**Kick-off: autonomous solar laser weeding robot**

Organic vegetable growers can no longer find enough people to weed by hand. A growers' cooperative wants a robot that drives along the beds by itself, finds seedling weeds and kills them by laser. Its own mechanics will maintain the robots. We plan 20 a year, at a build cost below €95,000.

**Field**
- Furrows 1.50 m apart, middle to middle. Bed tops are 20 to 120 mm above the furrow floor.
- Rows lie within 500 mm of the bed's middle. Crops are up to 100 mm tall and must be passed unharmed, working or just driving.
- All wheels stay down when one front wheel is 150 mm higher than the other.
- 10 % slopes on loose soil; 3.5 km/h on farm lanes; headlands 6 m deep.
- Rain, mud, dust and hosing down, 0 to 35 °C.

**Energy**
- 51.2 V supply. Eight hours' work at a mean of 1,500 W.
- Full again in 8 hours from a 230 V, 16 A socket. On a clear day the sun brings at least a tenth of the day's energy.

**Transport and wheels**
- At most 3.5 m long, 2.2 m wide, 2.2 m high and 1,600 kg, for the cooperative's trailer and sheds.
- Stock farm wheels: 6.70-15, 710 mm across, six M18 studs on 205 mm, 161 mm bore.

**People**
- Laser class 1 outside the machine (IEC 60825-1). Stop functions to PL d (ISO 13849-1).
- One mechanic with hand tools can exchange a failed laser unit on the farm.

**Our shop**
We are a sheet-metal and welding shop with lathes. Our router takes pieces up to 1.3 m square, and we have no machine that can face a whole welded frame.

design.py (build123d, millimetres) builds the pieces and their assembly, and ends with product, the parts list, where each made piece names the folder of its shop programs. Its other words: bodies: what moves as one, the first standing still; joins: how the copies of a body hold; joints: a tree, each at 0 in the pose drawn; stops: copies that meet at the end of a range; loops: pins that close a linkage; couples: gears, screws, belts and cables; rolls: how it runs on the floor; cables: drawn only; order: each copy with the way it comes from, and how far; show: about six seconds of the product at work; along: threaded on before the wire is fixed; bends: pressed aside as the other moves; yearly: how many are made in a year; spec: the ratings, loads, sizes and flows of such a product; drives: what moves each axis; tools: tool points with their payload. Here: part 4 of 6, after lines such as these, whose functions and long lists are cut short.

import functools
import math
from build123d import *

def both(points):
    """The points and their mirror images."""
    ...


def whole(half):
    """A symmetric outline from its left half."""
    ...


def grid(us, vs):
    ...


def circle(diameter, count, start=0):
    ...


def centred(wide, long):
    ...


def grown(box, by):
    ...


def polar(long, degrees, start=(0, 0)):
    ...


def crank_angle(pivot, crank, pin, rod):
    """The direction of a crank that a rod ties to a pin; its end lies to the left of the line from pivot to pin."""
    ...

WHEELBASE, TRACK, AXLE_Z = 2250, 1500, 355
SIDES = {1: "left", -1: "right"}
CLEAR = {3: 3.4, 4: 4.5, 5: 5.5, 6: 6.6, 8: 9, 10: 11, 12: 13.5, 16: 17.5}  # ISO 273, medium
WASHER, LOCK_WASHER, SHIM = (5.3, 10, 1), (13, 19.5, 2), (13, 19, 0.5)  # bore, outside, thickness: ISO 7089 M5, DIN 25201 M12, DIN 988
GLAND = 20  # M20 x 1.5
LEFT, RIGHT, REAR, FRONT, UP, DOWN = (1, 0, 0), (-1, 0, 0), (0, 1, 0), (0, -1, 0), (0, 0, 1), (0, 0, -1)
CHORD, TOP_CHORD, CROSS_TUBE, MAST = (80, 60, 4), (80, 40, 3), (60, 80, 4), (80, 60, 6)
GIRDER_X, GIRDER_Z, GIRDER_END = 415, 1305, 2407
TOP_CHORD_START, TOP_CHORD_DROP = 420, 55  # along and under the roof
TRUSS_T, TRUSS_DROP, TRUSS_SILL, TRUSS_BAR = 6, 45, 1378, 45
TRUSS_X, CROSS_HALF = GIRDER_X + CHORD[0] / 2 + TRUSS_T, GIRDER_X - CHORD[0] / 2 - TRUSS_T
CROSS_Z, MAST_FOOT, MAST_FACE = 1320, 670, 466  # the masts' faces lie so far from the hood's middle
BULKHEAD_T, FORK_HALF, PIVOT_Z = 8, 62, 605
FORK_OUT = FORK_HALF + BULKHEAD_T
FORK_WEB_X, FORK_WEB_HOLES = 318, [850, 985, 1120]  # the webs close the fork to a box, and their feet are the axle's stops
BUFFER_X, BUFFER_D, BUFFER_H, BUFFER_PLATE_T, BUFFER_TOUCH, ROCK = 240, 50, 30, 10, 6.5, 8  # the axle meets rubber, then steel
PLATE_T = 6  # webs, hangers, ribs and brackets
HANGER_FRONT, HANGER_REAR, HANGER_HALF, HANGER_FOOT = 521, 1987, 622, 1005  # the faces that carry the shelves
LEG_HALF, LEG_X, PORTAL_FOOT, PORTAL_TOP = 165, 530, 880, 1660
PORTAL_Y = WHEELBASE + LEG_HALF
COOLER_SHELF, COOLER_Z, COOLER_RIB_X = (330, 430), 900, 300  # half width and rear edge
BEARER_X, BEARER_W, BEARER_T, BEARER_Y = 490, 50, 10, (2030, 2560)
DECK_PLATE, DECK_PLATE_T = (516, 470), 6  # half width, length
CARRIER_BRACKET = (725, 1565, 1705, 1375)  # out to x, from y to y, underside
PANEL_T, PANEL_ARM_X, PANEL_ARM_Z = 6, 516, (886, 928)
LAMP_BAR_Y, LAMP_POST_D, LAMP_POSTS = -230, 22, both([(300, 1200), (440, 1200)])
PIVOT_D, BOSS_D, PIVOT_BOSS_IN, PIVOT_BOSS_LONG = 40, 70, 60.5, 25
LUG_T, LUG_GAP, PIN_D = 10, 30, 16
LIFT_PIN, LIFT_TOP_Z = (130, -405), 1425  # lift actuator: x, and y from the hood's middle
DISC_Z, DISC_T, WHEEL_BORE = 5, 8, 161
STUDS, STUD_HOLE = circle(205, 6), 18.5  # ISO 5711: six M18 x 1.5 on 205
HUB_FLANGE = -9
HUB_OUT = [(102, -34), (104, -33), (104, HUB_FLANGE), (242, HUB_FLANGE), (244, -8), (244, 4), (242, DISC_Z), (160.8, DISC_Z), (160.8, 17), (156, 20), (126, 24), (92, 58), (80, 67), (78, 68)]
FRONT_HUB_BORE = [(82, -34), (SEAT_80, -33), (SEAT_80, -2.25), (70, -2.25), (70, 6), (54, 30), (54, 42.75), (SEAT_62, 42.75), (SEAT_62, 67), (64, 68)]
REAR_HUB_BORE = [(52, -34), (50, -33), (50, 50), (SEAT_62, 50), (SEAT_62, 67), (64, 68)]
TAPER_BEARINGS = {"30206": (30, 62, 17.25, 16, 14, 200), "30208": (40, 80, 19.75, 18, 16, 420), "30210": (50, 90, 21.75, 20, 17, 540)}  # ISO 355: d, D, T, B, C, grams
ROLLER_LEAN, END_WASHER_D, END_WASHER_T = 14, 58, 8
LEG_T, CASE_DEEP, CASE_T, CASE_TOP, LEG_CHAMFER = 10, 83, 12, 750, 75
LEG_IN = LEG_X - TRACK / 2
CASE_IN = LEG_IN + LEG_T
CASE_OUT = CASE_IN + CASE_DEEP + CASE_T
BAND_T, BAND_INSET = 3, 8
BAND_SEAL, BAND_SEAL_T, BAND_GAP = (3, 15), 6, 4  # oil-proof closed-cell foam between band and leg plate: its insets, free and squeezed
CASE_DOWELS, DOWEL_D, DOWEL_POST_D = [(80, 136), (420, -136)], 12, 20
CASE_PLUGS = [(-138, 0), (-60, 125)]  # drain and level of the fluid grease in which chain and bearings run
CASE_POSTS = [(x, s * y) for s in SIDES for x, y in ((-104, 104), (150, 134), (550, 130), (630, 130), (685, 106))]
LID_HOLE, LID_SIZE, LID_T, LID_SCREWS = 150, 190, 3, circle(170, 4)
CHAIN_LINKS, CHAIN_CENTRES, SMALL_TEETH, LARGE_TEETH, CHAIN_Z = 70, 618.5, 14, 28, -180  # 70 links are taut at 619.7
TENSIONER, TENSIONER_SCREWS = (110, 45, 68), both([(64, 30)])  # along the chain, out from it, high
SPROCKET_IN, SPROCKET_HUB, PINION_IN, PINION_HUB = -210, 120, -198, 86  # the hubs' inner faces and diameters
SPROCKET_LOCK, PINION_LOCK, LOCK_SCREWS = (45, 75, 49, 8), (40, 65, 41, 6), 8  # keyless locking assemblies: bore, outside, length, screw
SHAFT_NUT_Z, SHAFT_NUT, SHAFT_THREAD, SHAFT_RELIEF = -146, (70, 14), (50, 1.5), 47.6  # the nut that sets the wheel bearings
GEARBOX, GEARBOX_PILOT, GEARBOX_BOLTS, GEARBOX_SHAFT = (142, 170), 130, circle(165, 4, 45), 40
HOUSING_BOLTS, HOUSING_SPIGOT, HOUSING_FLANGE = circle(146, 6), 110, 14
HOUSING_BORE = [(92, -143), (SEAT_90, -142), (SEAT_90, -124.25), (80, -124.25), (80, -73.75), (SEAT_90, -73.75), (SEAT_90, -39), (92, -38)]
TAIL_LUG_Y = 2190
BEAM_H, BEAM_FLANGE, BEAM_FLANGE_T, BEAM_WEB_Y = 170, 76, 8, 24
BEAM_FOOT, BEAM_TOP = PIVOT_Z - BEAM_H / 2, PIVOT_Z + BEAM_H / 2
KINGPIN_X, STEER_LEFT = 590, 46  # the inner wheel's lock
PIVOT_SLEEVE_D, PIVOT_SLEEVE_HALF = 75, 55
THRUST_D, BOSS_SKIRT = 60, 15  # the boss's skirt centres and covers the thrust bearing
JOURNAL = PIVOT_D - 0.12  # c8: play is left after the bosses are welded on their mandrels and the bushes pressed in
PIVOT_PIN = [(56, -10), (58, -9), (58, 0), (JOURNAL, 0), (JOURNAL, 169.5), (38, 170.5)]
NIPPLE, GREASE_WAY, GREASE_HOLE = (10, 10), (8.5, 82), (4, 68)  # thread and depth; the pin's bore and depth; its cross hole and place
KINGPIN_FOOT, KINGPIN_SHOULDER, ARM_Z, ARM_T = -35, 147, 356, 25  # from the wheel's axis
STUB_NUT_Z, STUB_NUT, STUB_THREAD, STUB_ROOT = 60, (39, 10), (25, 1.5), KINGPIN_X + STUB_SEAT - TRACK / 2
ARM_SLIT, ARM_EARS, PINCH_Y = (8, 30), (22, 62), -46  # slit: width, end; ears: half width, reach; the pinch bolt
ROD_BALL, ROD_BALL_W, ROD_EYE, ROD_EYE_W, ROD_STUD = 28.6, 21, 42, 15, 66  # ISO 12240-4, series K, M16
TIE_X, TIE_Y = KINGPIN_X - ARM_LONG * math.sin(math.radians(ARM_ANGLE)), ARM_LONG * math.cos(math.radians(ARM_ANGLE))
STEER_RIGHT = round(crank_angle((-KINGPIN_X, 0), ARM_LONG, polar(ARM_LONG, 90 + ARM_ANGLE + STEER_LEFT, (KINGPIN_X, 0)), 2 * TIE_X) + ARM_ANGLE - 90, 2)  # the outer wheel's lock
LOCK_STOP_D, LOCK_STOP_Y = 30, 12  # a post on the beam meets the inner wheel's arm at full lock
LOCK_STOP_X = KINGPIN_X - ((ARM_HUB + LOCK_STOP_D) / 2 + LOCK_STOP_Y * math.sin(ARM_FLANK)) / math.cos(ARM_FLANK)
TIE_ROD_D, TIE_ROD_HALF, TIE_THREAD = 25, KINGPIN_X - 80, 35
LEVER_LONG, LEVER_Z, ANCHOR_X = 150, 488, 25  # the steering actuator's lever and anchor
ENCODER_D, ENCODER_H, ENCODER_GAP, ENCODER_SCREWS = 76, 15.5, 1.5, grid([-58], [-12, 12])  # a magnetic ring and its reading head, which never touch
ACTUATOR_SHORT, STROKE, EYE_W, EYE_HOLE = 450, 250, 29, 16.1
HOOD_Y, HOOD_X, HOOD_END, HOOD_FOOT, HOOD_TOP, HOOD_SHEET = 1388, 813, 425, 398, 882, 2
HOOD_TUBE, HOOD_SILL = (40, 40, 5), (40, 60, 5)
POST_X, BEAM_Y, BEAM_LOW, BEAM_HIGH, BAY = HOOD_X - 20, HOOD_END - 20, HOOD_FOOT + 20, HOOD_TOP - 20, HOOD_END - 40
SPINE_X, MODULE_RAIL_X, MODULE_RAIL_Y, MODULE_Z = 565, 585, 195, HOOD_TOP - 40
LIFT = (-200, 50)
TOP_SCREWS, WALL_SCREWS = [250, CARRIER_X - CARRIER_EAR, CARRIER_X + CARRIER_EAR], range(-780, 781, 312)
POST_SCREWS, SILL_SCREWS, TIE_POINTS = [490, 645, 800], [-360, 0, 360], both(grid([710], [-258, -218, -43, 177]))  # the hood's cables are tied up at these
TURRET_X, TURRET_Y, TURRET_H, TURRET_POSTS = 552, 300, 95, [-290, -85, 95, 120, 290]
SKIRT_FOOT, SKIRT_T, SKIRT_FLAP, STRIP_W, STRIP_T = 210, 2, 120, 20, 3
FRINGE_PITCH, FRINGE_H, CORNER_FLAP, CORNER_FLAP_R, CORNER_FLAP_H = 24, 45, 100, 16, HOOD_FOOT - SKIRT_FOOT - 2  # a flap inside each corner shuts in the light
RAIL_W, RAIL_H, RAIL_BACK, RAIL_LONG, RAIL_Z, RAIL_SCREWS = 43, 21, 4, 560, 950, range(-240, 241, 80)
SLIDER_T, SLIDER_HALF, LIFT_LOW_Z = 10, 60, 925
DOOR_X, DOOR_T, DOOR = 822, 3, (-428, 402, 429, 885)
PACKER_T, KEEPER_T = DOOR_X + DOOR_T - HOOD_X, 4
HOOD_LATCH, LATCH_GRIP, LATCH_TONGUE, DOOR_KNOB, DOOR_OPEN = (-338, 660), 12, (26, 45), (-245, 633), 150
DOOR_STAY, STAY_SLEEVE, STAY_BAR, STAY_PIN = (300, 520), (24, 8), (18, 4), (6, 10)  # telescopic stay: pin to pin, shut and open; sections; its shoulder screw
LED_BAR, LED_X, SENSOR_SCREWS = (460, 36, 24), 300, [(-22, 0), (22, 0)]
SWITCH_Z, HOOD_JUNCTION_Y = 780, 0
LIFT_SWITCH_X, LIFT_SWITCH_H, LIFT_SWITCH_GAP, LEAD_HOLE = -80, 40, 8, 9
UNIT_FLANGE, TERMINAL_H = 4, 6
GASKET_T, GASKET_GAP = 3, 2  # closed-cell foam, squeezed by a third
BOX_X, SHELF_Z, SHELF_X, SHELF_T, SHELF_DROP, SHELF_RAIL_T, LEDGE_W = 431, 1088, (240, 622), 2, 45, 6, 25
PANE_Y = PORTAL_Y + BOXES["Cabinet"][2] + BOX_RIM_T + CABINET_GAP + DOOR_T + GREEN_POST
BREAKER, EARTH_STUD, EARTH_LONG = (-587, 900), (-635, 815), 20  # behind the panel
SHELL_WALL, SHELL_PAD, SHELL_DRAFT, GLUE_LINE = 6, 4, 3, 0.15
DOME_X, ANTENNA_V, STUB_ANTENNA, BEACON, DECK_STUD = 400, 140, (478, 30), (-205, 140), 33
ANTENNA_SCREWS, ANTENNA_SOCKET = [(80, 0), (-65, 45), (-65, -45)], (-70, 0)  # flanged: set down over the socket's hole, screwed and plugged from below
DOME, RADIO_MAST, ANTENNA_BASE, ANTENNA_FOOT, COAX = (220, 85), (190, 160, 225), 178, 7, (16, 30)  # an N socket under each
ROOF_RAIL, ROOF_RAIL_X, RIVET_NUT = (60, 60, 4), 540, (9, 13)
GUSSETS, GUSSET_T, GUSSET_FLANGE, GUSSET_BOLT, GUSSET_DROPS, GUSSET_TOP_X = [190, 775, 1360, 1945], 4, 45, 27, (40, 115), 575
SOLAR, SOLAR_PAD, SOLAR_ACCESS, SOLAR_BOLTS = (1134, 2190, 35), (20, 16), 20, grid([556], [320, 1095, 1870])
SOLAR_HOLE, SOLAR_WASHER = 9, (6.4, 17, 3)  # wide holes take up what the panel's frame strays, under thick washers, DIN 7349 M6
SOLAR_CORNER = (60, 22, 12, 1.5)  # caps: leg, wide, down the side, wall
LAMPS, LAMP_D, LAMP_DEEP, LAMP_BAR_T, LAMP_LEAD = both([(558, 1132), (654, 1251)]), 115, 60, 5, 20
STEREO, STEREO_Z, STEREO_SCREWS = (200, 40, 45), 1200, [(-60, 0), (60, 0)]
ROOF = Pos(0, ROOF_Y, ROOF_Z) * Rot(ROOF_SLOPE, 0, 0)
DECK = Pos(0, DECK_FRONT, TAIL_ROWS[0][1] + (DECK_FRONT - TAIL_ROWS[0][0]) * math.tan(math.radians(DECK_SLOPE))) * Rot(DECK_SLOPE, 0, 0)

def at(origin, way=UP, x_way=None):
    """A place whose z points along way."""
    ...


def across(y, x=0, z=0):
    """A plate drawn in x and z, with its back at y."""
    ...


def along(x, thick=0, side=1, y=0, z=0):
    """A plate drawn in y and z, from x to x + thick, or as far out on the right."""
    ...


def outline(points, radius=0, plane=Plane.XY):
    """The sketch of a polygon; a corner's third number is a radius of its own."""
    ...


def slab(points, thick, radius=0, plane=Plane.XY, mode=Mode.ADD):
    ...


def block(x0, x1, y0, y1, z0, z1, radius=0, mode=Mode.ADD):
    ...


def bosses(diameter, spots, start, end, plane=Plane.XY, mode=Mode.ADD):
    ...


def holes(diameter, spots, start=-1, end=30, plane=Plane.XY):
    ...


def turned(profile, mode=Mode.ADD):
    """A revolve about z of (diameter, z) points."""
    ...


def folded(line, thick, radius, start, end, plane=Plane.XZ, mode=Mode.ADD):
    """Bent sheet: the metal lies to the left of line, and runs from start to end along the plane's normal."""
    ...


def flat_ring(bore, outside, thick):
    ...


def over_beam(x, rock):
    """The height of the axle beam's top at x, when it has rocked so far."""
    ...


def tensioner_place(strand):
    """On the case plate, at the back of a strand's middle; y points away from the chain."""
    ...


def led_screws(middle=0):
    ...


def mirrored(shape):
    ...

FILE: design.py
def make_left_gusset():
    out, foot, bend = ROOF_RAIL_X + ROOF_RAIL[0], GUSSET_DROPS[1] + 22, 2 * GUSSET_T
    with BuildPart() as gusset:  # y runs down from the rail's underside
        slab([(TRUSS_X + bend, 20), (TRUSS_X + 20, bend), (out, bend), (out, 20), (TRUSS_X + 26, foot), (TRUSS_X + bend, foot)], GUSSET_T)
        folded([(TRUSS_X, GUSSET_FLANGE), (TRUSS_X, 0), (TRUSS_X + 12, 0)], GUSSET_T, GUSSET_T, -foot, -20)
        folded([(0, GUSSET_FLANGE), (0, 0), (12, 0)], GUSSET_T, GUSSET_T, TRUSS_X + 20, out, Plane.YZ)
        holes(CLEAR[6], grid(GUSSET_DROPS, [GUSSET_BOLT]), TRUSS_X, TRUSS_X + GUSSET_T, Plane.YZ)
        holes(CLEAR[8], [(GUSSET_TOP_X, GUSSET_BOLT)], -GUSSET_T, 0, Plane.XZ)
    return gusset.part


def make_right_gusset():
    return mirrored(make_left_gusset())


def solar_outline(inset=0):
    return grown((-SOLAR[0] / 2, SOLAR[0] / 2, 0, SOLAR[1]), -inset)


def make_solar_frame():
    with BuildPart() as frame:
        block(*solar_outline(), 0, SOLAR[2], 2)
        block(*solar_outline(22), 0, SOLAR[2], mode=Mode.SUBTRACT)
        block(*solar_outline(11), SOLAR[2] - 6, SOLAR[2] - 1.5, mode=Mode.SUBTRACT)
        holes(6, both(SOLAR_BOLTS), 0, 14)
    return frame.part


def make_solar_laminate():
    with BuildPart() as laminate:
        block(*solar_outline(11), SOLAR[2] - 6, SOLAR[2] - 1.5)
        block(-50, 50, SOLAR[1] - 200, SOLAR[1] - 120, 8, SOLAR[2] - 6, 5)  # junction box
    return laminate.part


def make_solar_corner():
    leg, wide, drop, wall = SOLAR_CORNER
    with BuildPart() as cap:
        slab([(-wall, -wall, 3), (leg, -wall), (leg, wide), (wide, wide), (wide, leg), (-wall, leg)], drop + wall, plane=Plane.XY.offset(-drop))
        block(0, leg, 0, leg, -drop, 0, mode=Mode.SUBTRACT)
    return cap.part


def make_solar_pad():
    return flat_ring(CLEAR[6], *SOLAR_PAD)


def make_solar_washer():
    return flat_ring(*SOLAR_WASHER)


def antenna_base():
    bosses(ANTENNA_BASE, [(0, 0)], 0, ANTENNA_FOOT)
    bosses(COAX[0], [ANTENNA_SOCKET], -COAX[1], 0)
    holes(6, ANTENNA_SCREWS, 0, 14)


def make_satellite_dome():
    with BuildPart() as dome:
        turned([(0, ANTENNA_FOOT), (DOME[0], ANTENNA_FOOT, 3), (DOME[0] - 8, 56, 14), (70, DOME[1], 110), (0, DOME[1])])
        antenna_base()
    return dome.part


def make_radio_mast():
    foot, top, high = RADIO_MAST
    with BuildPart() as mast:  # six soft facets
        loft([outline(circle((wide - 8) / math.cos(math.pi / 6), 6), 0.35 * wide, Plane.XY.offset(z)).face() for wide, z in ((foot, ANTENNA_FOOT), (foot - 8, 110), (top, high))])
        fillet(mast.edges().group_by(Axis.Z)[-1], 8)
        antenna_base()
    return mast.part


def deck_fitting(profile):
    with BuildPart() as fitting:
        turned([(0, -DECK_STUD), (12, -DECK_STUD), (12, 0), *profile])
    return fitting.part


def make_stub_antenna():
    return deck_fitting([(36, 0), (32, 42, 12), (0, 42)])


def make_beacon():
    return deck_fitting([(60, 0), (60, 15), (54, 15), (52, 58, 22), (0, 58)])


def make_lamp_bar():
    with BuildPart() as bar:
        slab(whole([(470, 1175), (520, 1100), (590, 1100), (690, 1235), (690, 1280), (620, 1280), (540, 1225)]), LAMP_BAR_T, 15)
        holes(CLEAR[8], LAMP_POSTS + LAMPS)
        holes(CLEAR[6], [(u, STEREO_Z + v) for u, v in STEREO_SCREWS])
        holes(12, lamp_leads())
    return bar.part


def lamp_leads():
    return [*[(x - math.copysign(LAMP_LEAD, x), z) for x, z in LAMPS], (0, STEREO_Z)]


def make_lamp_housing():
    with BuildPart() as lamp:
        turned([(0, 0), (64, 0), (LAMP_D - 6, 28, 20), (LAMP_D - 6, 46), (LAMP_D, 46), (LAMP_D, LAMP_DEEP, 4), (76, LAMP_DEEP), (76, 50), (26, 50), (26, LAMP_DEEP, 3), (0, LAMP_DEEP)])
        holes(8, [(0, 0)], 0, 14)
    return lamp.part


def make_lamp_lens():
    with BuildPart() as lens:
        turned([(26, 50), (76, 50), (76, 56), (51, 59, 30), (26, 56)])
    return lens.part


def make_stereo_camera():
    with BuildPart() as camera:
        block(*centred(*STEREO[:2]), 0, STEREO[2], 12)
        holes(22, both([(70, 0)]), STEREO[2] - 3, STEREO[2])
        holes(6, STEREO_SCREWS, 0, 10)
    return camera.part


# ---- The list of pieces, where each copy stands, and how it gets there
STEEL, TUBE, STAINLESS = "mild steel S235", "structural steel S355", "stainless steel 304"
ALU_SHEET, ALU_BAR = "aluminium 5052-H32", "aluminium 6061-T6"
BLACK, WHITE, CREAM, ZINC = "#1d1e22 paint", "#e4e7ea paint", "#efe0c2 plastic", "zinc steel"
pieces, places, bodies = {}, {}, {"frame": []}
joins, joints, stops, loops, couples, drives, cables = [], [], [], [], [], [], []
pieces["Washer"] = {"bought": "ISO7089 M5", "finish": ZINC}


def made(name, material, finish, **more):
    pieces[name] = {"folder": name.lower().replace(" ", "_"), "material": material, "finish": finish, **more}
    return name


def bought(name, sold_as, material, finish, grams, *threads):
    pieces[name] = {"bought": sold_as, "material": material, "finish": finish, "grams": grams}
    if threads:
        pieces[name]["threads"] = list(threads)
    return name


def thread(d, pitch, start, end, spot=(0, 0), male=False):
    return {"male": male, "d": d, "pitch": pitch, "from": [*spot, start], "to": [*spot, end]}


def put(piece, where, body="frame"):
    """Stands copies of a piece at these places, and gives their names."""
    first = len(places.setdefault(piece, []))
    places[piece] += [where] if isinstance(where, Location) else where
    names = [f"{piece}-{k + 1}" for k in range(first, len(places[piece]))]
    bodies.setdefault(body, []).extend(names)
    return names


def place_of(name):
    piece, _, number = name.rpartition("-")
    return places[piece][int(number) - 1]


def on(place, spots, level=0, flip=False):
    """Places at spots of a plate, on its face at level; flip turns them to look out of its back."""
    return [place * Pos(u, v, level) * Rot(180 * flip, 0, 0) for u, v in spots]


def point(place, *local):
    return tuple(round(v, 3) for v in (place * Pos(*local)).position)


def way_of(place, local=UP):
    return tuple(round(v, 6) + 0.0 for v in (place * Pos(*local)).position - place.position)

def screws(standard, d, length, where, body="frame"):
    # Screws without a lock nut or lock washer go in with thread locker, which also seals tapped through holes; it is not listed as a join
    name = {"ISO4762": "Cap screw", "ISO7380": "Button screw", "ISO4017": "Bolt"}[standard] + f" M{d}x{length}"
    pieces[name] = {"bought": f"{standard} M{d}x{length}", "finish": ZINC}
    return put(name, where, body)


def locked_bolts(length, where, body="frame"):
    """Steps that put M12 bolts on wedge-locking washers."""
    washers = put(bought("Lock washer", "wedge-locking washer pair M12, DIN 25201", "steel", ZINC, 3), where, body)
    return [*fit(washers, travel=10), *fit(screws("ISO4017", 12, length, [place * Pos(0, 0, LOCK_WASHER[2]) for place in where], body), travel=length + 10)]


def washered_screws(where, body="frame", length=12):
    """Steps that put M5 screws on plain washers."""
    return [*fit(put("Washer", where, body)), *fit(screws("ISO7380", 5, length, [place * Pos(0, 0, WASHER[2]) for place in where], body))]


def lock_nuts(d, where, body="frame"):
    pieces[f"Lock nut M{d}"] = {"bought": f"ISO7040 M{d}", "finish": ZINC}
    return put(f"Lock nut M{d}", where, body)


def cable_entry(kind, where, body="frame"):
    sold_as, *rest = {"Cable gland": ("cable gland", "PA6", "black plastic", 12), "Blanking plug": ("blanking screw", "PA6", "black plastic", 5),
                      "Panel plug": ("keyed circular connector 60 V 16 A with data contacts, plug and socket", "brass", "nickel", 90),
                      "Coolant coupling": ("dry-break bulkhead coupling for a 10 mm hose", "POM", "white plastic", 30)}[kind]
    return put(bought(kind, f"{sold_as}, M20 x 1.5, IP68", *rest, thread(GLAND, 1.5, 0, -8, male=True)), where, body)


def join(how, some, others):
    joins.extend([a, b, how] for a in some for b in others)


def fit(names, way=None, travel=60):
    """Steps that bring copies in from a way, or each along its own z."""
    by_way = {}
    for name in names:
        by_way.setdefault(tuple(way or way_of(place_of(name))), []).append(name)
    return [{"put": some, "from": list(w), "travel": travel} for w, some in by_way.items()]


def one_by_one(names, travel=30):
    return [step for name in names for step in fit([name], travel=travel)]


def lead_in(names, *path):
    """A step by the moves on which the copies would leave their place."""
    return {"put": names, "path": [list(move) for move in path]}


def group(name, steps, *path):
    return [{"group": name, "steps": steps}, lead_in(["@" + name], *path)]


def joint(name, kind, parent, child, origin, axis, limits=None, **more):
    joints.append({"name": name, "type": kind, "on": parent, "moves": child, "at": list(origin), "axis": list(axis), **({"range": list(limits)} if limits else {}), **more})


def copies(piece, shape):
    return [place * shape for place in places[piece]]


# ---- Main frame: MAG welded in a jig, then powder coated
ENDS = [Pos(0, HOOD_Y, 0) * Rot(0, 0, turn) for turn in (0, 180)]  # the hood's front and rear are alike
HUBS = {(side, y): at((side * TRACK / 2, y, AXLE_Z), (side, 0, 0), UP) for side in SIDES for y in (0, WHEELBASE)}
BUFFER_Z = over_beam(BUFFER_X + BUFFER_D / 2, BUFFER_TOUCH) + BUFFER_H


def black(name, where, body="frame", material=STEEL):
    return put(made(name, material, BLACK), where, body)


bottom_chords = black("Bottom chord", [at((s * GIRDER_X, 0, GIRDER_Z + CHORD[1] / 2), UP, REAR) for s in SIDES], material=TUBE)
top_chords = black("Top chord", [ROOF * at((s * GIRDER_X, 0, -TOP_CHORD_DROP), UP, REAR) for s in SIDES], material=TUBE)
outer_trusses = black("Truss plate", [along(TRUSS_X - TRUSS_T, TRUSS_T, s) for s in SIDES])
inner_trusses = black("Truss plate", [along(CROSS_HALF, TRUSS_T, s) for s in SIDES])
cross_tubes = black("Cross tube", [end * Pos(0, -MAST_FACE - CROSS_TUBE[0] / 2, CROSS_Z + CROSS_TUBE[1] / 2) for end in ENDS], material=TUBE)
masts = black("Lift mast", [end * at((0, -MAST_FACE - MAST[1] / 2, 0), REAR, UP) for end in ENDS], material=TUBE)
lift_flags = black("Lift flag", [end * across(-HOOD_END - HOOD_SHEET - LIFT_SWITCH_H - LIFT_SWITCH_GAP) for end in ENDS])
upper_lugs = black("Upper lift lug", [end * Pos(*LIFT_PIN, LIFT_TOP_Z) * along(LUG_GAP / 2, LUG_T, s) for end in ENDS for s in SIDES])
forks = black("Front fork plate", across(-FORK_HALF), material=TUBE) + black("Rear fork plate", across(FORK_OUT), material=TUBE)
fork_webs = black("Fork web", [along(FORK_WEB_X, PLATE_T, s) for s in SIDES])
buffer_plates = black("Buffer plate", [Pos(s * BUFFER_X, 0, BUFFER_Z) for s in SIDES])
pivot_bosses = black("Pivot boss", [at((0, s * PIVOT_BOSS_IN, PIVOT_Z), (0, s, 0)) for s in (-1, 1)], material=TUBE)
hangers = black("Front hanger", across(HANGER_FRONT)) + black("Rear hanger", across(HANGER_REAR + PLATE_T))
ledges = black("Shelf ledge", on(Pos(0, 0, SHELF_Z - SHELF_DROP - PLATE_T), both(grid([BOX_X], [HANGER_FRONT + LEDGE_W / 2, HANGER_REAR - LEDGE_W / 2]))))
portals = black("Front portal plate", across(WHEELBASE - LEG_HALF + BULKHEAD_T)) + black("Rear portal plate", across(PORTAL_Y))
leg_plates = black("Leg plate", [HUBS[s, WHEELBASE] * Pos(0, 0, LEG_IN) for s in SIDES], material=TUBE)
cooler_shelf = black("Cooler shelf", Pos(0, 0, COOLER_Z - PLATE_T))
cooler_ribs = black("Cooler rib", [along(COOLER_RIB_X, PLATE_T, s, FORK_OUT, COOLER_Z) for s in SIDES])
bearers = black("Tray bearer", [Pos(s * BEARER_X, 0, PORTAL_FOOT - BEARER_T) for s in SIDES])
deck_ribs = black("Deck rib", [along(GIRDER_X, PLATE_T, s) for s in SIDES])
deck_plate = black("Deck plate", DECK * Pos(0, 0, -SHELL_WALL - SHELL_PAD - DECK_PLATE_T))
carrier_bracket = black("Carrier bracket", Pos(0, 0, CARRIER_BRACKET[3]))
panel_arms = black("Panel arm", [along(PANEL_ARM_X, PLATE_T, s) for s in SIDES])
control_panel = black("Control panel", across(PANE_Y))
earth_stud = put(bought("Earth stud", "weld-on earth stud M6 with toothed washer and nut", "steel", ZINC, 14), across(PANE_Y - PANEL_T, *EARTH_STUD))
lamp_posts = black("Lamp post", on(across(-FORK_OUT), LAMP_POSTS))
for k in (0, 1):
    join("weld", [outer_trusses[k], inner_trusses[k]], [bottom_chords[k], top_chords[k]])
    join("weld", [cross_tubes[k]], [*inner_trusses, masts[k], *upper_lugs[2 * k:2 * k + 2]])
    join("weld", [forks[k]], [*bottom_chords, *outer_trusses, *inner_trusses, *fork_webs, *buffer_plates, pivot_bosses[k]])
    join("weld", [lift_flags[k]], [masts[k]])
    join("weld", [hangers[k]], ledges[k::2])
    join("weld", [deck_ribs[k]], [top_chords[k], *deck_plate])
join("weld", hangers + portals, bottom_chords)
join("weld", portals, leg_plates + bearers)
join("weld", portals[1:], top_chords + panel_arms)
join("weld", forks[1:], cooler_shelf + cooler_ribs)
join("weld", cooler_shelf, cooler_ribs)
join("weld", forks[:1], lamp_posts)
join("weld", control_panel, panel_arms + earth_stud)
join("weld", carrier_bracket, outer_trusses[:1])
frame_steps = [*fit(portals[1:], REAR), *fit(bottom_chords + top_chords, FRONT), *fit(inner_trusses, UP, 420), *fit(outer_trusses, UP, 420), *fit(cross_tubes, UP, 300),
               *fit(masts, FRONT, 100), *fit(upper_lugs, UP), *fit(hangers + portals[:1] + forks[1:], DOWN, 160), *fit(fork_webs + buffer_plates, FRONT), *fit(forks[:1], FRONT),
               *fit(pivot_bosses + lamp_posts + leg_plates), *fit(cooler_shelf + panel_arms, REAR), *fit(cooler_ribs, UP), *fit(control_panel, REAR), *fit(bearers, DOWN),
               *fit(deck_ribs, UP), *fit(deck_plate), *fit(earth_stud + ledges + lift_flags), *fit(carrier_bracket, LEFT)]


# ---- Wheels and rear drives
WHEEL = "wheel 6 x 15, six holes 161/205, with lug tyre 6.70-15, 650 kg"
GEARMOTOR = "brushless gear motor 48 V 2.2 kW 3000 rpm, planetary gearbox 50:1, spring brake 16 N m with hand release, encoder, three 120 A phase plugs"
M18 = (18, 1.5)


def taper_bearing(number, place, cup_body, cone_body):
    d, outer, wide, _, _, grams = TAPER_BEARINGS[number]
    sold = f"ISO 355 tapered roller bearing {number} ({d} x {outer} x {wide}), greased"
    return [put(bought(f"{ring} {number}", sold, "bearing steel 100Cr6", "ground steel", round(grams * share)), place, body)
            for ring, share, body in (("Cup", 0.33, cup_body), ("Cone", 0.67, cone_body))]


def end_washer(place, body="frame"):
    """The shaft ends a little short, so that the bolt clamps the hub against its shoulder."""
    return [*fit(put(made("End washer", TUBE, ZINC), place, body), travel=30), *locked_bolts(30, [place * Pos(0, 0, END_WASHER_T)], body)]


def locked_on(name, sizes, torque, grams, place, body, shaft, hub):
    lock = put(bought(name, f"self-centring keyless locking assembly {sizes[0]} x {sizes[1]}, {torque} N m", "steel", "steel", grams), place, body)
    join("clamp", lock, shaft + hub)
    return fit(lock, travel=70)


def case_lid(seat):
    gasket = put(made("Case gasket", "foam", "black foam"), seat)
    return [*fit(gasket), *fit(black("Case lid", seat * Pos(0, 0, GASKET_GAP))), *fit(screws("ISO7380", 6, 12, on(seat, LID_SCREWS, GASKET_GAP + LID_T)))]


def studs_of(hub, place, body):
    studs = put(bought("Wheel stud", "wheel stud M18 x 1.5 x 45, knurled, 10.9", "steel", ZINC, 120, thread(*M18, 13, 45, male=True)), on(place, STUDS, HUB_FLANGE), body)
    join("press", studs, hub)
    return fit(studs, way_of(place, DOWN))


def wheel_on(hub, place, body):
    rim = put(bought("Rim", WHEEL, "steel", "#c3c7cf paint", 11500), place, body)
    tyre = put(bought("Tyre", WHEEL, "rubber NR", "#37342f rubber", 16000), at(place.position, LEFT, UP), body)
    nuts = put(bought("Wheel nut", "wheel nut M18 x 1.5 with collar", "steel", ZINC, 50, thread(*M18, 0, 18)), on(place, STUDS, DISC_Z + DISC_T), body)
    cap = put(bought("Hub cap", "hub cap 62 mm, pressed steel", "steel", "chrome", 70), place * Pos(0, 0, HUB_OUT[-1][1]), body)
    join("press", cap, hub)  # its thin wall is 0.3 oversize as sold and is drawn nearly as it sits
    rolling.append([body, *tyre])
    return [*fit(cap), *fit(rim + tyre, way_of(place), 300), *fit(nuts, travel=100)]


rolling, drive_steps, wheel_steps = [], [], []
for side, hand in SIDES.items():
    hub_place, out, inward = HUBS[side, WHEELBASE], (side, 0, 0), (-side, 0, 0)
    wheel, output = f"rear {hand} wheel", f"{hand} gearbox output"
    top = hub_place * Pos(CHAIN_CENTRES, 0, 0)
    flange = top * Pos(0, 0, LEG_IN)
    gearbox = put(bought("Gearbox", GEARMOTOR, "steel", "#55585e paint", 15000, *[thread(12, 1.75, 0, -22, spot) for spot in GEARBOX_BOLTS]), flange)
    motor = put(bought("Drive motor", GEARMOTOR, "aluminium and steel", "black paint", 7500), flange)
    rotor = put(bought("Motor rotor", GEARMOTOR, "steel", "steel", 4500), flange, f"{hand} rotor")
    brake = put(bought("Motor brake", GEARMOTOR, "steel", "blackened steel", 3400), flange)
    gear_shaft = put(bought("Gearbox shaft", GEARMOTOR, "steel", "ground steel", 3900), flange, output)
    pinion = put(bought("Motor sprocket", "sprocket 16B-1, 14 teeth, hub 86, bore 65 H8, hardened teeth", "steel C45", "blackened steel", 1200), top, output)
    band_seal = put(made("Band seal", "foam", "black foam"), hub_place * Pos(0, 0, CASE_IN))
    join("glue", band_seal, [leg_plates[side < 0]])
    drive_steps += [lead_in(gearbox + motor + rotor + brake + gear_shaft, (-150 * side, 0, 0), (0, 0, -900)), *locked_bolts(30, on(top, GEARBOX_BOLTS, CASE_IN)), *fit(band_seal)]

    case_plate = black("Case plate", hub_place * Pos(0, 0, CASE_OUT - CASE_T))
    bands = black("Case band", [hub_place * at((0, s * (LEG_HALF - BAND_INSET), CASE_IN + (CASE_DEEP + BAND_GAP) / 2), (0, -s, 0)) for s in SIDES])
    posts = black("Case post", on(hub_place, CASE_POSTS, CASE_OUT - CASE_T, True), material=TUBE)
    dowels = black("Case dowel", on(hub_place, CASE_DOWELS, CASE_OUT - CASE_T, True), material=TUBE)
    tail_lug = black("Tail lug", at((0, TAIL_LUG_Y - BULKHEAD_T * (side < 0), 0), (0, -side, 0), out))
    housing = black("Bearing housing", hub_place, material=TUBE)
    inner_cup, inner_cone = taper_bearing("30210", on(hub_place, [(0, 0)], HOUSING_BORE[2][1], True), "frame", wheel)
    outer_cup, outer_cone = taper_bearing("30210", on(hub_place, [(0, 0)], HOUSING_BORE[5][1]), "frame", wheel)
    seal = put(bought("Shaft seal", "rotary shaft seal 60 x 90 x 8, type AS", "rubber NBR", "black rubber", 45), on(hub_place, [(0, 0)], HOUSING_BORE[-2][1], True))
    shaft = put(made("Wheel shaft", "alloy steel 42CrMo4", "blackened steel"), hub_place, wheel)
    nut = put(bought("Shaft nut", "self-locking bearing nut M50 x 1.5", "steel", ZINC, 190, thread(*SHAFT_THREAD, 0, SHAFT_NUT[1])), on(hub_place, [(0, 0)], SHAFT_NUT_Z, True), wheel)
    hub_key = put(bought("Hub key", "parallel key DIN 6885 A 14 x 9 x 70", "steel C45", "steel", 66), hub_place, wheel)
    large = put(bought("Wheel sprocket", "sprocket 16B-1, 28 teeth, hub 120, bore 75 H8, hardened teeth", "steel C45", "blackened steel", 6000), hub_place, wheel)
    hub = black("Rear hub", hub_place, wheel, "steel C45")
    chain = put(bought("Chain", "ISO 606 roller chain 16B-1, loop of 70 links with a joining link", "steel", "grey steel", 4800), hub_place)
    # One on each strand, as the drive reverses. The slack strand bows in under its shoe, but is drawn straight
    tensioners = put(bought("Chain tensioner", "self-adjusting tensioner box for 16B-1 with a polyethylene shoe, 130 N, 40 of travel", "steel", ZINC, 450), [hub_place * tensioner_place(s) for s in SIDES])
    case_plugs = put(bought("Case plug", "screw plug M20 x 1.5 with sealing ring", "steel", "blackened steel", 38, thread(GLAND, 1.5, 0, -8, male=True)), on(hub_place, CASE_PLUGS, LEG_IN, True))
    join("weld", case_plate, bands + posts + dowels + tail_lug)
    join("weld", bands[:1], bands[1:])
    join("press", housing, inner_cup + outer_cup + seal)
    join("press", shaft, outer_cone + hub)
    # The chain is laid round both sprockets in the open case. The small one hangs in it, and is locked on its shaft through the window.
    drive_steps += [*group(f"{hand} chain case", [
        *fit(case_plate), *fit(posts + dowels), *fit(bands[:1], inward, 100), *fit(bands[1:], inward, 100), *fit(tail_lug, out), *fit(housing), *fit(inner_cup + outer_cup),
        *locked_bolts(30, on(hub_place, HOUSING_BOLTS, CASE_OUT + HOUSING_FLANGE)), *group(f"{hand} wheel shaft", [*fit(shaft), *fit(outer_cone, inward, 180)], (200 * side, 0, 0)),
        *fit(seal, out, 120), *fit(inner_cone, travel=100), *fit(nut, travel=90), *fit(hub_key, UP, 30), *fit(large, inward, 80),
        *locked_on("Sprocket lock", SPROCKET_LOCK, 2200, 1050, on(hub_place, [(0, 0)], SPROCKET_IN + SPROCKET_LOCK[2], True), wheel, shaft, large),
        *fit(pinion, inward), {"put": chain, "in_place": "threaded"},
        *fit(tensioners, travel=100), *fit(screws("ISO7380", 6, 12, [p for name in tensioners for p in on(place_of(name), TENSIONER_SCREWS, UNIT_FLANGE)]), travel=100),
        *group(f"{hand} rear hub", [*fit(hub), *studs_of(hub, hub_place, wheel)], (120 * side, 0, 0)), *end_washer(hub_place * Pos(0, 0, REAR_HUB_BORE[2][1]), wheel)], (200 * side, 0, 0)),
        *one_by_one(screws("ISO4017", 16, 35, on(hub_place, CASE_POSTS, LEG_IN, True)), 200), *fit(case_plugs),
        *locked_on("Pinion lock", PINION_LOCK, 1450, 650, top * Pos(0, 0, PINION_IN), output, gear_shaft, pinion),
        *case_lid(hub_place * Pos(0, 0, LEG_IN) * Rot(180, 0, 0)), *case_lid(top * Pos(0, 0, CASE_OUT))]
    wheel_steps += wheel_on(hub, hub_place, wheel)
    joint(wheel, "hinge", "frame", wheel, hub_place.position, LEFT)
    joint(output, "hinge", "frame", output, flange.position, LEFT)
    couples.append({"follows": output, "drive": wheel, "between": pinion + large, "belt": chain[0]})
    joint(f"{hand} rotor", "hinge", "frame", f"{hand} rotor", flange.position, LEFT)
    couples.append({"follows": f"{hand} rotor", "drive": output, "ratio": 50, "between": rotor + gear_shaft, "unit": True})
    # 7 N m x 50 x 28/14 x 0.93; 13 N m at the peak; 30 rpm
    drives.append({"joint": wheel, "by": motor + rotor, "rated": 650, "peak": 1200, "speed": 180, "brake": True})


# ---- Front axle and steering
ACTUATOR = "electric linear actuator 48 V 10 A, 6000 N, 35 mm/s, stroke 250, self-locking, with end switches, position feedback and CAN driver, IP66"
ROD_END = "ISO 12240-4 rod end, series K, M16 stud, maintenance-free"
THRUST, ENCODER = "ISO 104 ball thrust bearing 51108 (40 x 60 x 13), greased", "bearingless absolute ring encoder"


def actuator(name, parent, place, pin_to_pin, worked):
    """An actuator that swings on its rear pin; its rod's pin closes a loop with the body that it works."""
    extended, pin = pin_to_pin - ACTUATOR_SHORT, way_of(place, REAR)
    housing = put(bought("Actuator housing", ACTUATOR, "aluminium", "#4a4c52 paint", 5200), place, name)
    rod = put(bought("Actuator rod", ACTUATOR, "stainless steel", "chrome", 1600), place * Pos(0, 0, extended), f"{name} rod")
    joint(f"{name} swing", "hinge", parent, name, place.position, pin)
    joint(f"{name} stroke", "slide", name, f"{name} rod", place.position, way_of(place), (-extended, STROKE - extended))
    loops.append({"between": [f"{name} rod", worked], "at": point(place, 0, 0, pin_to_pin), "axis": pin})
    return housing + rod


def clevis_pin(place, body):
    screw = put(bought("Shoulder screw", "shoulder screw ISO 7379, 16 x 50, M12", "steel", "blackened steel", 125, thread(12, 1.75, 0, -18, male=True)), place, body)
    return [*fit(screw, travel=78), *fit(lock_nuts(12, place * Rot(180, 0, 0), body), travel=22)]


def clevis(plate, x, way, body):
    """Steps that weld a block and a second cheek onto the steering lever or under the anchor."""
    spacer_block = black("Clevis block", Pos(x, -LEVER_LONG, LEVER_Z + LUG_T), body, TUBE)
    cheek = black("Clevis cheek", Pos(x, -LEVER_LONG, LEVER_Z + (LUG_T + LUG_GAP) * (way == UP)), body, TUBE)
    join("weld", spacer_block, plate + cheek)
    return [*fit(spacer_block, way), *fit(cheek, way)]


def bushes_in(boss, where):
    bushes = put(bought("Bronze bush", "ISO 4379 flanged bush 40 x 50 x 40, CuSn8, with grease grooves", "phosphor bronze", "bronze", 280), where, "axle")
    join("press", bushes, boss)
    return bushes


def dirt_rings(where):
    return put(bought("Dirt ring", "O-ring 58 x 7", "rubber NBR", "black rubber", 10), where, "axle")


def grease_nipples(where, body):
    return put(bought("Grease nipple", "grease nipple M10, DIN 71412 A", "steel", ZINC, 7, thread(NIPPLE[0], 1.5, 0, -7, male=True)), where, body)


beam_flanges = black("Beam flange", [Pos(0, 0, z) for z in (BEAM_FOOT, BEAM_TOP - BEAM_FLANGE_T)], "axle")
beam_webs = black("Beam web", [across(y, z=PIVOT_Z) for y in (-BEAM_WEB_Y, BEAM_WEB_Y + PLATE_T)], "axle")
pivot_sleeve = black("Pivot sleeve", across(0, z=PIVOT_Z), "axle", TUBE)
kingpin_bosses = black("Kingpin boss", [Pos(s * KINGPIN_X, 0, BEAM_FOOT) for s in SIDES], "axle", TUBE)
anchor_place = Pos(ANCHOR_X, -LEVER_LONG, BEAM_FOOT + BEAM_FLANGE_T)
anchor = black("Steering anchor", anchor_place, "axle", TUBE)
join("weld", beam_flanges, beam_webs + kingpin_bosses)
join("weld", beam_webs, pivot_sleeve + kingpin_bosses)
join("weld", anchor, beam_webs[:1])
lock_stops = black("Lock stop", on(Pos(0, 0, BEAM_TOP), both([(LOCK_STOP_X, LOCK_STOP_Y)])), "axle", TUBE)
join("weld", lock_stops, beam_flanges[1:])
nipples = grease_nipples(on(across(-BOSS_D / 2), both([(KINGPIN_X, PIVOT_Z)])), "axle")
axle_steps = [*fit(beam_flanges[:1]), *fit(beam_webs, UP), *fit(beam_flanges[1:]), *fit(pivot_sleeve, travel=120), *fit(kingpin_bosses[:1], LEFT), *fit(kingpin_bosses[1:], RIGHT),
              *fit(lock_stops), *fit(anchor, FRONT), *clevis(anchor, ANCHOR_X, DOWN, "axle"), *fit(bushes_in(pivot_sleeve, [at((0, s * PIVOT_SLEEVE_HALF, PIVOT_Z), (0, s, 0)) for s in SIDES]) + nipples),
              *fit(dirt_rings([at((0, s * (PIVOT_SLEEVE_HALF + PIVOT_BOSS_IN) / 2, PIVOT_Z), (0, s, 0)) for s in SIDES]))]
pieces["Set screw"] = {"bought": "ISO4026 M4x6", "finish": "blackened steel"}
TIE_Z = AXLE_Z + ARM_Z + ARM_T + ROD_BALL_W / 2
tie_steps, tie_bolts = fit(black("Tie rod", at((0, TIE_Y, TIE_Z), LEFT), "tie rod", TUBE)), []
for k, (side, hand) in enumerate(SIDES.items()):
    knuckle, wheel, hub_place, out = f"{hand} knuckle", f"front {hand} wheel", HUBS[side, 0], (side, 0, 0)
    king = at((side * KINGPIN_X, 0, AXLE_Z), UP, out)
    bushes = bushes_in(kingpin_bosses[k:k + 1], [at((side * KINGPIN_X, 0, BEAM_FOOT), DOWN), at((side * KINGPIN_X, 0, BEAM_TOP))])
    kingpin = black("Kingpin", king, knuckle, "alloy steel 42CrMo4")
    stub = black("Stub axle", hub_place, knuckle, "alloy steel 42CrMo4")
    steering_lever = black("Steering lever", at((KINGPIN_X, 0, LEVER_Z), UP, FRONT), knuckle, TUBE) if side > 0 else []
    lever_steps = fit(steering_lever, FRONT) + clevis(steering_lever, KINGPIN_X, UP, knuckle) if side > 0 else []
    shaft_washer = put(bought("Thrust shaft washer", THRUST, "bearing steel 100Cr6", "ground steel", 76), king * Pos(0, 0, KINGPIN_SHOULDER), knuckle)
    housing_washer = put(bought("Thrust housing washer", THRUST, "bearing steel 100Cr6", "ground steel", 44), king * Pos(0, 0, KINGPIN_SHOULDER), "axle")
    encoder_place = king * Pos(0, 0, ARM_Z - ENCODER_H)
    encoder = put(bought("Encoder housing", f"reading head of a {ENCODER}, 24 V 1 W, CAN, IP67", "aluminium", "#6d6a66 paint", 60), encoder_place, "axle")
    ring_thread = {"male": False, "d": 4, "pitch": 0.7, "from": [ENCODER_D / 2, 0, ENCODER_H / 2], "to": [PIVOT_D / 2, 0, ENCODER_H / 2]}
    encoder_rotor = put(bought("Encoder rotor", f"pole ring of a {ENCODER}, bore 40", "stainless steel", "steel", 390, ring_thread), encoder_place, knuckle)
    grub = put("Set screw", encoder_place * at((JOURNAL / 2 + 6, 0, ENCODER_H / 2), LEFT), knuckle)
    thrust_ring = put(bought("Thrust ring", "O-ring 60 x 3.55", "rubber NBR", "black rubber", 2), king * Pos(0, 0, (KINGPIN_SHOULDER + BEAM_FOOT - BOSS_SKIRT - AXLE_Z) / 2), knuckle)
    arm_place = at((side * KINGPIN_X, 0, AXLE_Z + ARM_Z + ARM_T * (side < 0)), (0, 0, side), out)
    arm = black("Steering arm", arm_place, knuckle, TUBE)
    pinch_head, pinch_nut = [arm_place * at((s * ARM_EARS[0], PINCH_Y, ARM_T / 2), (s, 0, 0)) for s in SIDES]
    stops.append({"joint": "steering", "at": STEER_LEFT if side > 0 else -STEER_RIGHT, "between": [*arm, lock_stops[k]]})
    hub = black("Front hub", hub_place, wheel, "steel C45")
    inner_cup, inner_cone = taper_bearing("30208", on(hub_place, [(0, 0)], FRONT_HUB_BORE[2][1], True), wheel, knuckle)
    outer_cup, outer_cone = taper_bearing("30206", on(hub_place, [(0, 0)], FRONT_HUB_BORE[7][1]), wheel, knuckle)
    seal = put(bought("Hub seal", "rotary shaft seal 60 x 80 x 8, type A, nbr", "rubber NBR", "black rubber", 30), hub_place * Pos(0, 0, FRONT_HUB_BORE[1][1]), wheel)
    nut = put(bought("Axle nut", "self-locking bearing nut M25 x 1.5", "steel", ZINC, 45, thread(*STUB_THREAD, 0, 10)), hub_place * Pos(0, 0, STUB_NUT_Z), knuckle)
    join("press", kingpin, stub + shaft_washer)
    join("weld", kingpin, stub + steering_lever)
    join("press", hub, inner_cup + outer_cup + seal)
    axle_steps += [*fit(bushes), *group(knuckle, [*fit(kingpin), *fit(stub, travel=80), *lever_steps, *fit(thrust_ring, travel=250),
                                        *fit(shaft_washer + housing_washer, travel=250)], (0, 0, -260)),
                   *fit(dirt_rings(Pos(side * KINGPIN_X, 0, (BEAM_TOP + AXLE_Z + ARM_Z - ENCODER_H) / 2))), *fit(encoder + encoder_rotor), *fit(grub, travel=25),
                   *fit(screws("ISO4762", 5, 20, on(encoder_place, ENCODER_SCREWS, 8), "axle")), *fit(arm, UP), *end_washer(king * Pos(0, 0, ARM_Z + ARM_T), knuckle),
                   *fit(screws("ISO4017", 12, 65, pinch_head, knuckle), travel=75), *fit(lock_nuts(12, pinch_nut, knuckle), travel=30),
                   *group(f"{hand} front hub", [*fit(hub), *studs_of(hub, hub_place, wheel), *fit(inner_cup + outer_cup), *fit(inner_cone), *fit(seal, (-side, 0, 0))], (130 * side, 0, 0)),
                   *fit(outer_cone), *fit(nut)]
    wheel_steps += wheel_on(hub, hub_place, wheel)
    eye_place = at((side * TIE_X, TIE_Y, TIE_Z), UP, (-side, 0, 0))
    eye = put(bought("Rod end", ROD_END, "steel", ZINC, 170, {"male": True, "d": 16, "pitch": 2, "from": [26, 0, 0], "to": [ROD_STUD, 0, 0]}), eye_place, "tie rod")
    ball = put(bought("Rod end ball", ROD_END, "bearing steel 100Cr6", "chrome", 50), eye_place, knuckle)
    pieces["Jam nut"] = {"bought": "ISO4035 M16", "finish": ZINC}
    jam_nut = put("Jam nut", at((side * TIE_ROD_HALF, TIE_Y, TIE_Z), out), "tie rod")
    tie_steps += group(f"{hand} rod end", [*fit(eye + ball), *fit(jam_nut, (-side, 0, 0))], (60 * side, 0, 0))
    tie_bolts += [*fit(screws("ISO4017", 16, 70, eye_place * Pos(0, 0, ROD_BALL_W / 2), knuckle), travel=80), *fit(lock_nuts(16, on(eye_place, [(0, 0)], -ROD_BALL_W / 2 - ARM_T, True), knuckle))]
    joint("steering" if side > 0 else "right steering", "hinge", "axle", knuckle, (side * KINGPIN_X, 0, PIVOT_Z), UP, (-STEER_RIGHT, STEER_LEFT) if side > 0 else None)
    joint(wheel, "hinge", knuckle, wheel, hub_place.position, LEFT)
joint("tie rod", "hinge", "left knuckle", "tie rod", (TIE_X, TIE_Y, TIE_Z), UP)
loops.append({"between": ["tie rod", "right knuckle"], "at": [-TIE_X, TIE_Y, TIE_Z], "axis": UP})
STEERING_ACTUATOR = at((ANCHOR_X, -LEVER_LONG, LEVER_Z + LUG_T + LUG_GAP / 2), LEFT, REAR)
steering_actuator = actuator("steering actuator", "axle", STEERING_ACTUATOR, KINGPIN_X - ANCHOR_X, "left knuckle")
actuator_pins = [step for x, body in ((ANCHOR_X, "axle"), (KINGPIN_X, "left knuckle")) for step in clevis_pin(Pos(x, -LEVER_LONG, LEVER_Z), body)]
drives.append({"joint": "steering", "by": steering_actuator, "rated": 620, "peak": 900, "speed": 13, "brake": True})

buffers = put(bought("Axle buffer", "rubber buffer 50 x 30 with stud M10", "rubber NR", "black rubber", 110, thread(10, 1.5, 0, -10, male=True)), on(Pos(0, 0, BUFFER_Z), both([(BUFFER_X, 0)]), 0, True))
PIVOT_END = PIVOT_BOSS_IN + PIVOT_BOSS_LONG
pivot_pin = put(made("Pivot pin", "steel C45", "blackened steel"), at((0, -PIVOT_END, PIVOT_Z), REAR))
joints.insert(0, {"name": "axle rock", "type": "hinge", "on": "frame", "moves": "axle", "at": [0, 0, PIVOT_Z], "axis": REAR, "range": [-ROCK, ROCK], "holds_by": "load"})
stops += [{"joint": "axle rock", "at": -s * ROCK, "between": [beam_flanges[1], web]} for s, web in zip(SIDES, fork_webs)]
bends = [[buffer, beam_flanges[1]] for buffer in buffers]
shim = put(bought("Shim", "shim ring DIN 988, 13 x 19, picked from 0.1 to 1", "steel", "steel", 0.6), at((0, PIVOT_END - SHIM[2], PIVOT_Z), REAR))  # sets the axle's end play
axle_steps = [*fit(buffers), *group("front axle", [*axle_steps, *group("tie rod", tie_steps, (0, 0, 60)), *tie_bolts, *fit(steering_actuator, FRONT, 100), *actuator_pins], (0, 0, -200)),
              *fit(pivot_pin, FRONT, 200), *fit(shim, travel=30), *end_washer(at((0, PIVOT_END, PIVOT_Z), REAR)),
              *fit(grease_nipples(across(PIVOT_PIN[0][1] - PIVOT_END, z=PIVOT_Z), "frame"))]


# ---- Hood and lift
HOOD, MATT, RUBBER = ENDS[0], "#202228 paint", "#26282e rubber"
M22 = (22, 1.5)
LATCH, PIANO = "quarter-turn latch, 8 mm square, grip 12, tongue 45, stops at 90 degrees", "piano hinge 40 x 2, 425 long, stainless"
GUIDE = "self-aligning roller guide, size 43: a locating and a floating rail 560 long, with two sealed sliders each"
DOOR_STAY_SET, SEAL = "telescopic door stay 300 to 520, stainless, latches when open", "hollow EPDM sponge D-profile, self-adhesive, 40 N/m, joined to a frame"


def panel_nut(place, thick, body="frame"):
    return put(bought("Panel nut", "panel nut M22 x 1.5", "brass", "nickel", 8, thread(*M22, 0, 4)), on(place, [(0, 0)], -thick, True), body)


def latch(name, place, door):
    housing = put(bought("Latch housing", LATCH, "zinc", "chrome", 30, thread(*M22, 0, -LATCH_GRIP, male=True)), place, door)
    insert, tongue = put(bought("Latch insert", LATCH, "zinc", "chrome", 18), place, name), put(bought("Latch tongue", LATCH, "steel", ZINC, 30), place, name)
    joint(name, "hinge", door, name, place.position, way_of(place), (0, 90), holds_by=housing + insert)
    return [*fit(housing + insert, travel=25), *fit(panel_nut(place, DOOR_T, door), travel=80), *fit(tongue, way_of(place, DOWN), 80)]


def door_stay(door, fixed, side, hinge, pin, angle, lug_z, way, packing=0):
    """A stay that stops a door at angle and holds it there; hinge and pin are those of the left door.
    Gives the fixed lug and the door's, and the steps that fit the stay's two ends."""
    shut, out = DOOR_STAY
    opened = tuple(Vector(hinge) + (Vector(pin) - Vector(hinge)).rotate(Axis.Z, angle))[:2]
    first, second = ((opened, out), (pin, shut))[::1 if angle > 0 else -1]
    root, tip = [Vector(side * x, y, lug_z) for x, y in (polar(first[1], crank_angle(*first, *second), first[0]), pin)]
    place, lengthwise = at(root, way, tuple(tip - root)), (0, -side, 0) if way == DOWN else LEFT
    fixed_lug = black("Stay lug", at(root, way, lengthwise) * Pos(0, 0, -LUG_T - packing) * Rot(0, 0, 180), fixed)
    door_lug = black("Stay lug", at(tip, way, lengthwise) * Pos(0, 0, -LUG_T), door)
    sleeve, bar = f"{door} stay", f"{door} stay bar"
    pair = put(bought("Stay sleeve", DOOR_STAY_SET, "stainless steel", "stainless steel", 240), place, sleeve) + put(bought("Stay bar", DOOR_STAY_SET, "stainless steel", "stainless steel", 170), place, bar)
    bought("Stay screw", "shoulder screw ISO 7379, 6 x 10, M5, 12.9", "steel", ZINC, 6, thread(5, 0.8, 0, -9.5, male=True))
    washer = put("Washer", place * Pos(0, 0, -packing), fixed) if packing else []
    joint(sleeve, "hinge", fixed, sleeve, root, UP)
    joint(bar, "slide", sleeve, bar, root, way_of(place, LEFT), (-5, out - shut), holds_by=pair)
    loops.append({"between": [bar, door], "at": point(place, shut, 0, STAY_PIN[1] / 2), "axis": UP})
    stops.append({"joint": door, "at": abs(angle), "between": pair})
    path = [way_of(place, (0, 0, 22)), *[(-150 * side, 0, 0), (0, 0, -650)] * (way == DOWN)]  # into the hood from below
    fixed_screw, door_screw = put("Stay screw", place, fixed), put("Stay screw", place * Pos(shut, 0, 0), door)
    return fixed_lug, door_lug, [lead_in(names, *path) for names in (washer, pair, fixed_screw) if names], [lead_in(door_screw, *path)]


def screwed(names, spots, level, d, length, body="frame", standard="ISO7380", travel=60):
    """Steps that lay copies on and screw them down at the same spots of each."""
    return [*fit(names, travel=travel), *fit(screws(standard, d, length, [p for name in names for p in on(place_of(name), spots, level)], body), travel=length + 10)]


def hood_tube(name, where):
    return black(name, where, "hood", TUBE)


low_beams = hood_tube("Hood beam", [end * Pos(0, -BEAM_Y, BEAM_LOW) * Rot(0, 180, 0) for end in ENDS])
top_beams = hood_tube("Hood beam", [end * Pos(0, -BEAM_Y, BEAM_HIGH) for end in ENDS])
hood_posts = hood_tube("Hood post", [end * at((s * POST_X, -BEAM_Y, 0), FRONT, UP) for end in ENDS for s in SIDES])
sills = hood_tube("Hood sill", [end * at((POST_X, 0, HOOD_FOOT + HOOD_SILL[1] / 2), UP, REAR) for end in ENDS])
side_beams = hood_tube("Hood side beam", [end * at((POST_X, 0, BEAM_HIGH), UP, REAR) for end in ENDS])
spines = hood_tube("Spine beam", [HOOD * at((s * SPINE_X, 0, BEAM_HIGH), UP, REAR) for s in SIDES])
module_rails = hood_tube("Module rail", [end * Pos(0, -MODULE_RAIL_Y, MODULE_Z - HOOD_TUBE[1] / 2) for end in ENDS])
sliders = black("Slider plate", [end * across(SLIDER_T - HOOD_END) for end in ENDS], "hood")
lower_lugs = black("Lower lift lug", [end * Pos(*LIFT_PIN, LIFT_LOW_Z) * along(LUG_GAP / 2, LUG_T, s) for end in ENDS for s in SIDES], "hood")
packers = black("Hinge packer", [HOOD * along(HOOD_X, PACKER_T, s) for s in SIDES], "hood")
keepers = black("Latch keeper", [HOOD * along(HOOD_X, KEEPER_T, s) for s in SIDES], "hood")
for k in (0, 1):
    join("weld", [low_beams[k], top_beams[k]], hood_posts[2 * k:2 * k + 2])
    join("weld", [top_beams[k]], [sliders[k], *lower_lugs[2 * k:2 * k + 2]])
    joins += [[keepers[k], hood_posts[k], "weld"], [packers[k], hood_posts[3 - k], "weld"]]
join("weld", low_beams, sills)
join("weld", top_beams, side_beams + spines)
join("weld", spines, module_rails)
RAIL_UNDERSIDES = [end * at((0, -MODULE_RAIL_Y, MODULE_Z - HOOD_TUBE[1]), DOWN) for end in ENDS]
led_bars = put(bought("LED bar", "strobed LED bar 460 mm, 24 V 20 W, IP67", "aluminium", "aluminium", 550), [p * Pos(s * LED_X, 0, 0) for p in RAIL_UNDERSIDES for s in SIDES], "hood")
height_sensors = put(bought("Height sensor", "ultrasonic safety distance sensor 1 m, PL d, with two safe outputs, 24 V 1 W, IP67", "PBT", "black plastic", 70), RAIL_UNDERSIDES, "hood")
door_switches = put(bought("Door switch", "inductive safety sensor, two channels, 24 V 1 W", "PBT", "yellow plastic", 60), [HOOD * at((s * POST_X, -BAY, SWITCH_Z), REAR, UP) for s in SIDES], "hood")
hood_frame_steps = [*fit(low_beams, UP), *fit(sills), *fit(hood_posts, UP), *fit(top_beams), *fit(side_beams + spines), *fit(module_rails, DOWN), *fit(sliders + lower_lugs, UP),
                    *fit(packers[:1] + keepers[:1], LEFT), *fit(packers[1:] + keepers[1:], RIGHT)]
hood_steps = [*screwed(led_bars, led_screws(), UNIT_FLANGE, 5, 10, "hood"), *screwed(height_sensors + door_switches, SENSOR_SCREWS, UNIT_FLANGE, 5, 10, "hood")]

hood_top = put(made("Hood top", ALU_SHEET, MATT), HOOD * Pos(0, 0, HOOD_TOP), "hood")
hood_walls = put(made("Hood wall", ALU_SHEET, MATT), [end * across(-HOOD_END) for end in ENDS], "hood")
lift_switches = put(bought("Lift switch", "inductive safety sensor, 15 mm, two channels, 24 V 1 W", "PBT", "black plastic", 110), [place_of(wall) * Pos(LIFT_SWITCH_X, BEAM_HIGH, HOOD_SHEET) for wall in hood_walls], "hood")
grommets = put(bought("Lead grommet", "sleeve grommet 5 x 9 x 40", "rubber EPDM", "black rubber", 2), [end * at((LIFT_SWITCH_X, -BAY, BEAM_HIGH), REAR) for end in ENDS], "hood")
joins += [[grommet, beam, "press"] for grommet, beam in zip(grommets, top_beams)]

hood_steps += [*fit(grommets), *screwed(hood_top, [(x, y) for x, y in both(grid(TOP_SCREWS, [-BEAM_Y, BEAM_Y])) if x < SPINE_X or y > 0], HOOD_SHEET, 5, 10, "hood", travel=250),
               *screwed(hood_walls, grid(WALL_SCREWS, [BEAM_HIGH]) + both(grid([POST_X], POST_SCREWS)), HOOD_SHEET, 5, 10, "hood"),
               *screwed(lift_switches, SENSOR_SCREWS, UNIT_FLANGE, 5, 12, "hood"),
               *fit(screws("ISO7380", 6, 12, on(place_of(hood_top[0]), TIE_POINTS, HOOD_SHEET), "hood")), *fit(lock_nuts(6, on(place_of(hood_top[0]), TIE_POINTS, 0, True), "hood"))]
for which, face, spots in (("End", across(-HOOD_END - HOOD_SHEET), WALL_SCREWS), ("Side", along(HOOD_X), SILL_SCREWS)):
    made(f"{which} skirt", "rubber CR", RUBBER)
    for end in ENDS:
        for turn in (180, 0):
            hood_steps += fit(put(f"{which} skirt", end * face * Pos(0, 0, SKIRT_T) * Rot(0, turn, 0), "hood"), way_of(end * face))
    strips = put(made(f"{which} strip", ALU_SHEET, "aluminium"), [end * face * Pos(0, 0, 2 * SKIRT_T) for end in ENDS], "hood")
    hood_steps += screwed(strips, grid(spots, [BEAM_LOW]), STRIP_T, 5, 16 if which == "End" else 12, "hood")
for k, end in enumerate(ENDS):
    flaps = put(made("Corner flap", "rubber CR", RUBBER), [end * at((HOOD_X, s * (HOOD_END + HOOD_SHEET), SKIRT_FOOT + CORNER_FLAP_H / 2), (0, -s, 0), RIGHT) for s in SIDES], "hood")
    join("glue", flaps, [f"Side skirt-{2 * k + 1}"])
    hood_steps += fit(flaps)
TURRET = HOOD * Pos(0, 0, HOOD_TOP + HOOD_SHEET)
turret_posts = put(bought("Turret post", "round spacer 12 x 95, M5 male and female", "aluminium", "aluminium", 28, thread(5, 0.8, 0, -8, male=True), thread(5, 0.8, TURRET_H, TURRET_H - 12.5)),
                   on(TURRET, both(grid([SPINE_X], TURRET_POSTS))), "hood")
turret_walls = put(made("Turret wall", ALU_SHEET, MATT), [TURRET * at((0, s * TURRET_Y, TURRET_H / 2), (0, -s, 0)) for s in SIDES], "hood")
turret_lid = put(made("Turret lid", ALU_SHEET, MATT), TURRET * Pos(0, 0, TURRET_H), "hood")
join("weld", turret_lid, turret_walls)
cover_steps = [*fit(turret_posts), *group("turret", [*fit(turret_lid), *fit(turret_walls[:1], DOWN), *fit(turret_walls[1:], DOWN, 120)], (0, 0, 250)),
               *screwed(turret_lid, both(grid([SPINE_X], TURRET_POSTS)), HOOD_SHEET, 5, 10, "hood")[1:]]

joint("lift", "slide", "frame", "hood", (0, HOOD_Y - MAST_FACE, RAIL_Z), UP, LIFT)
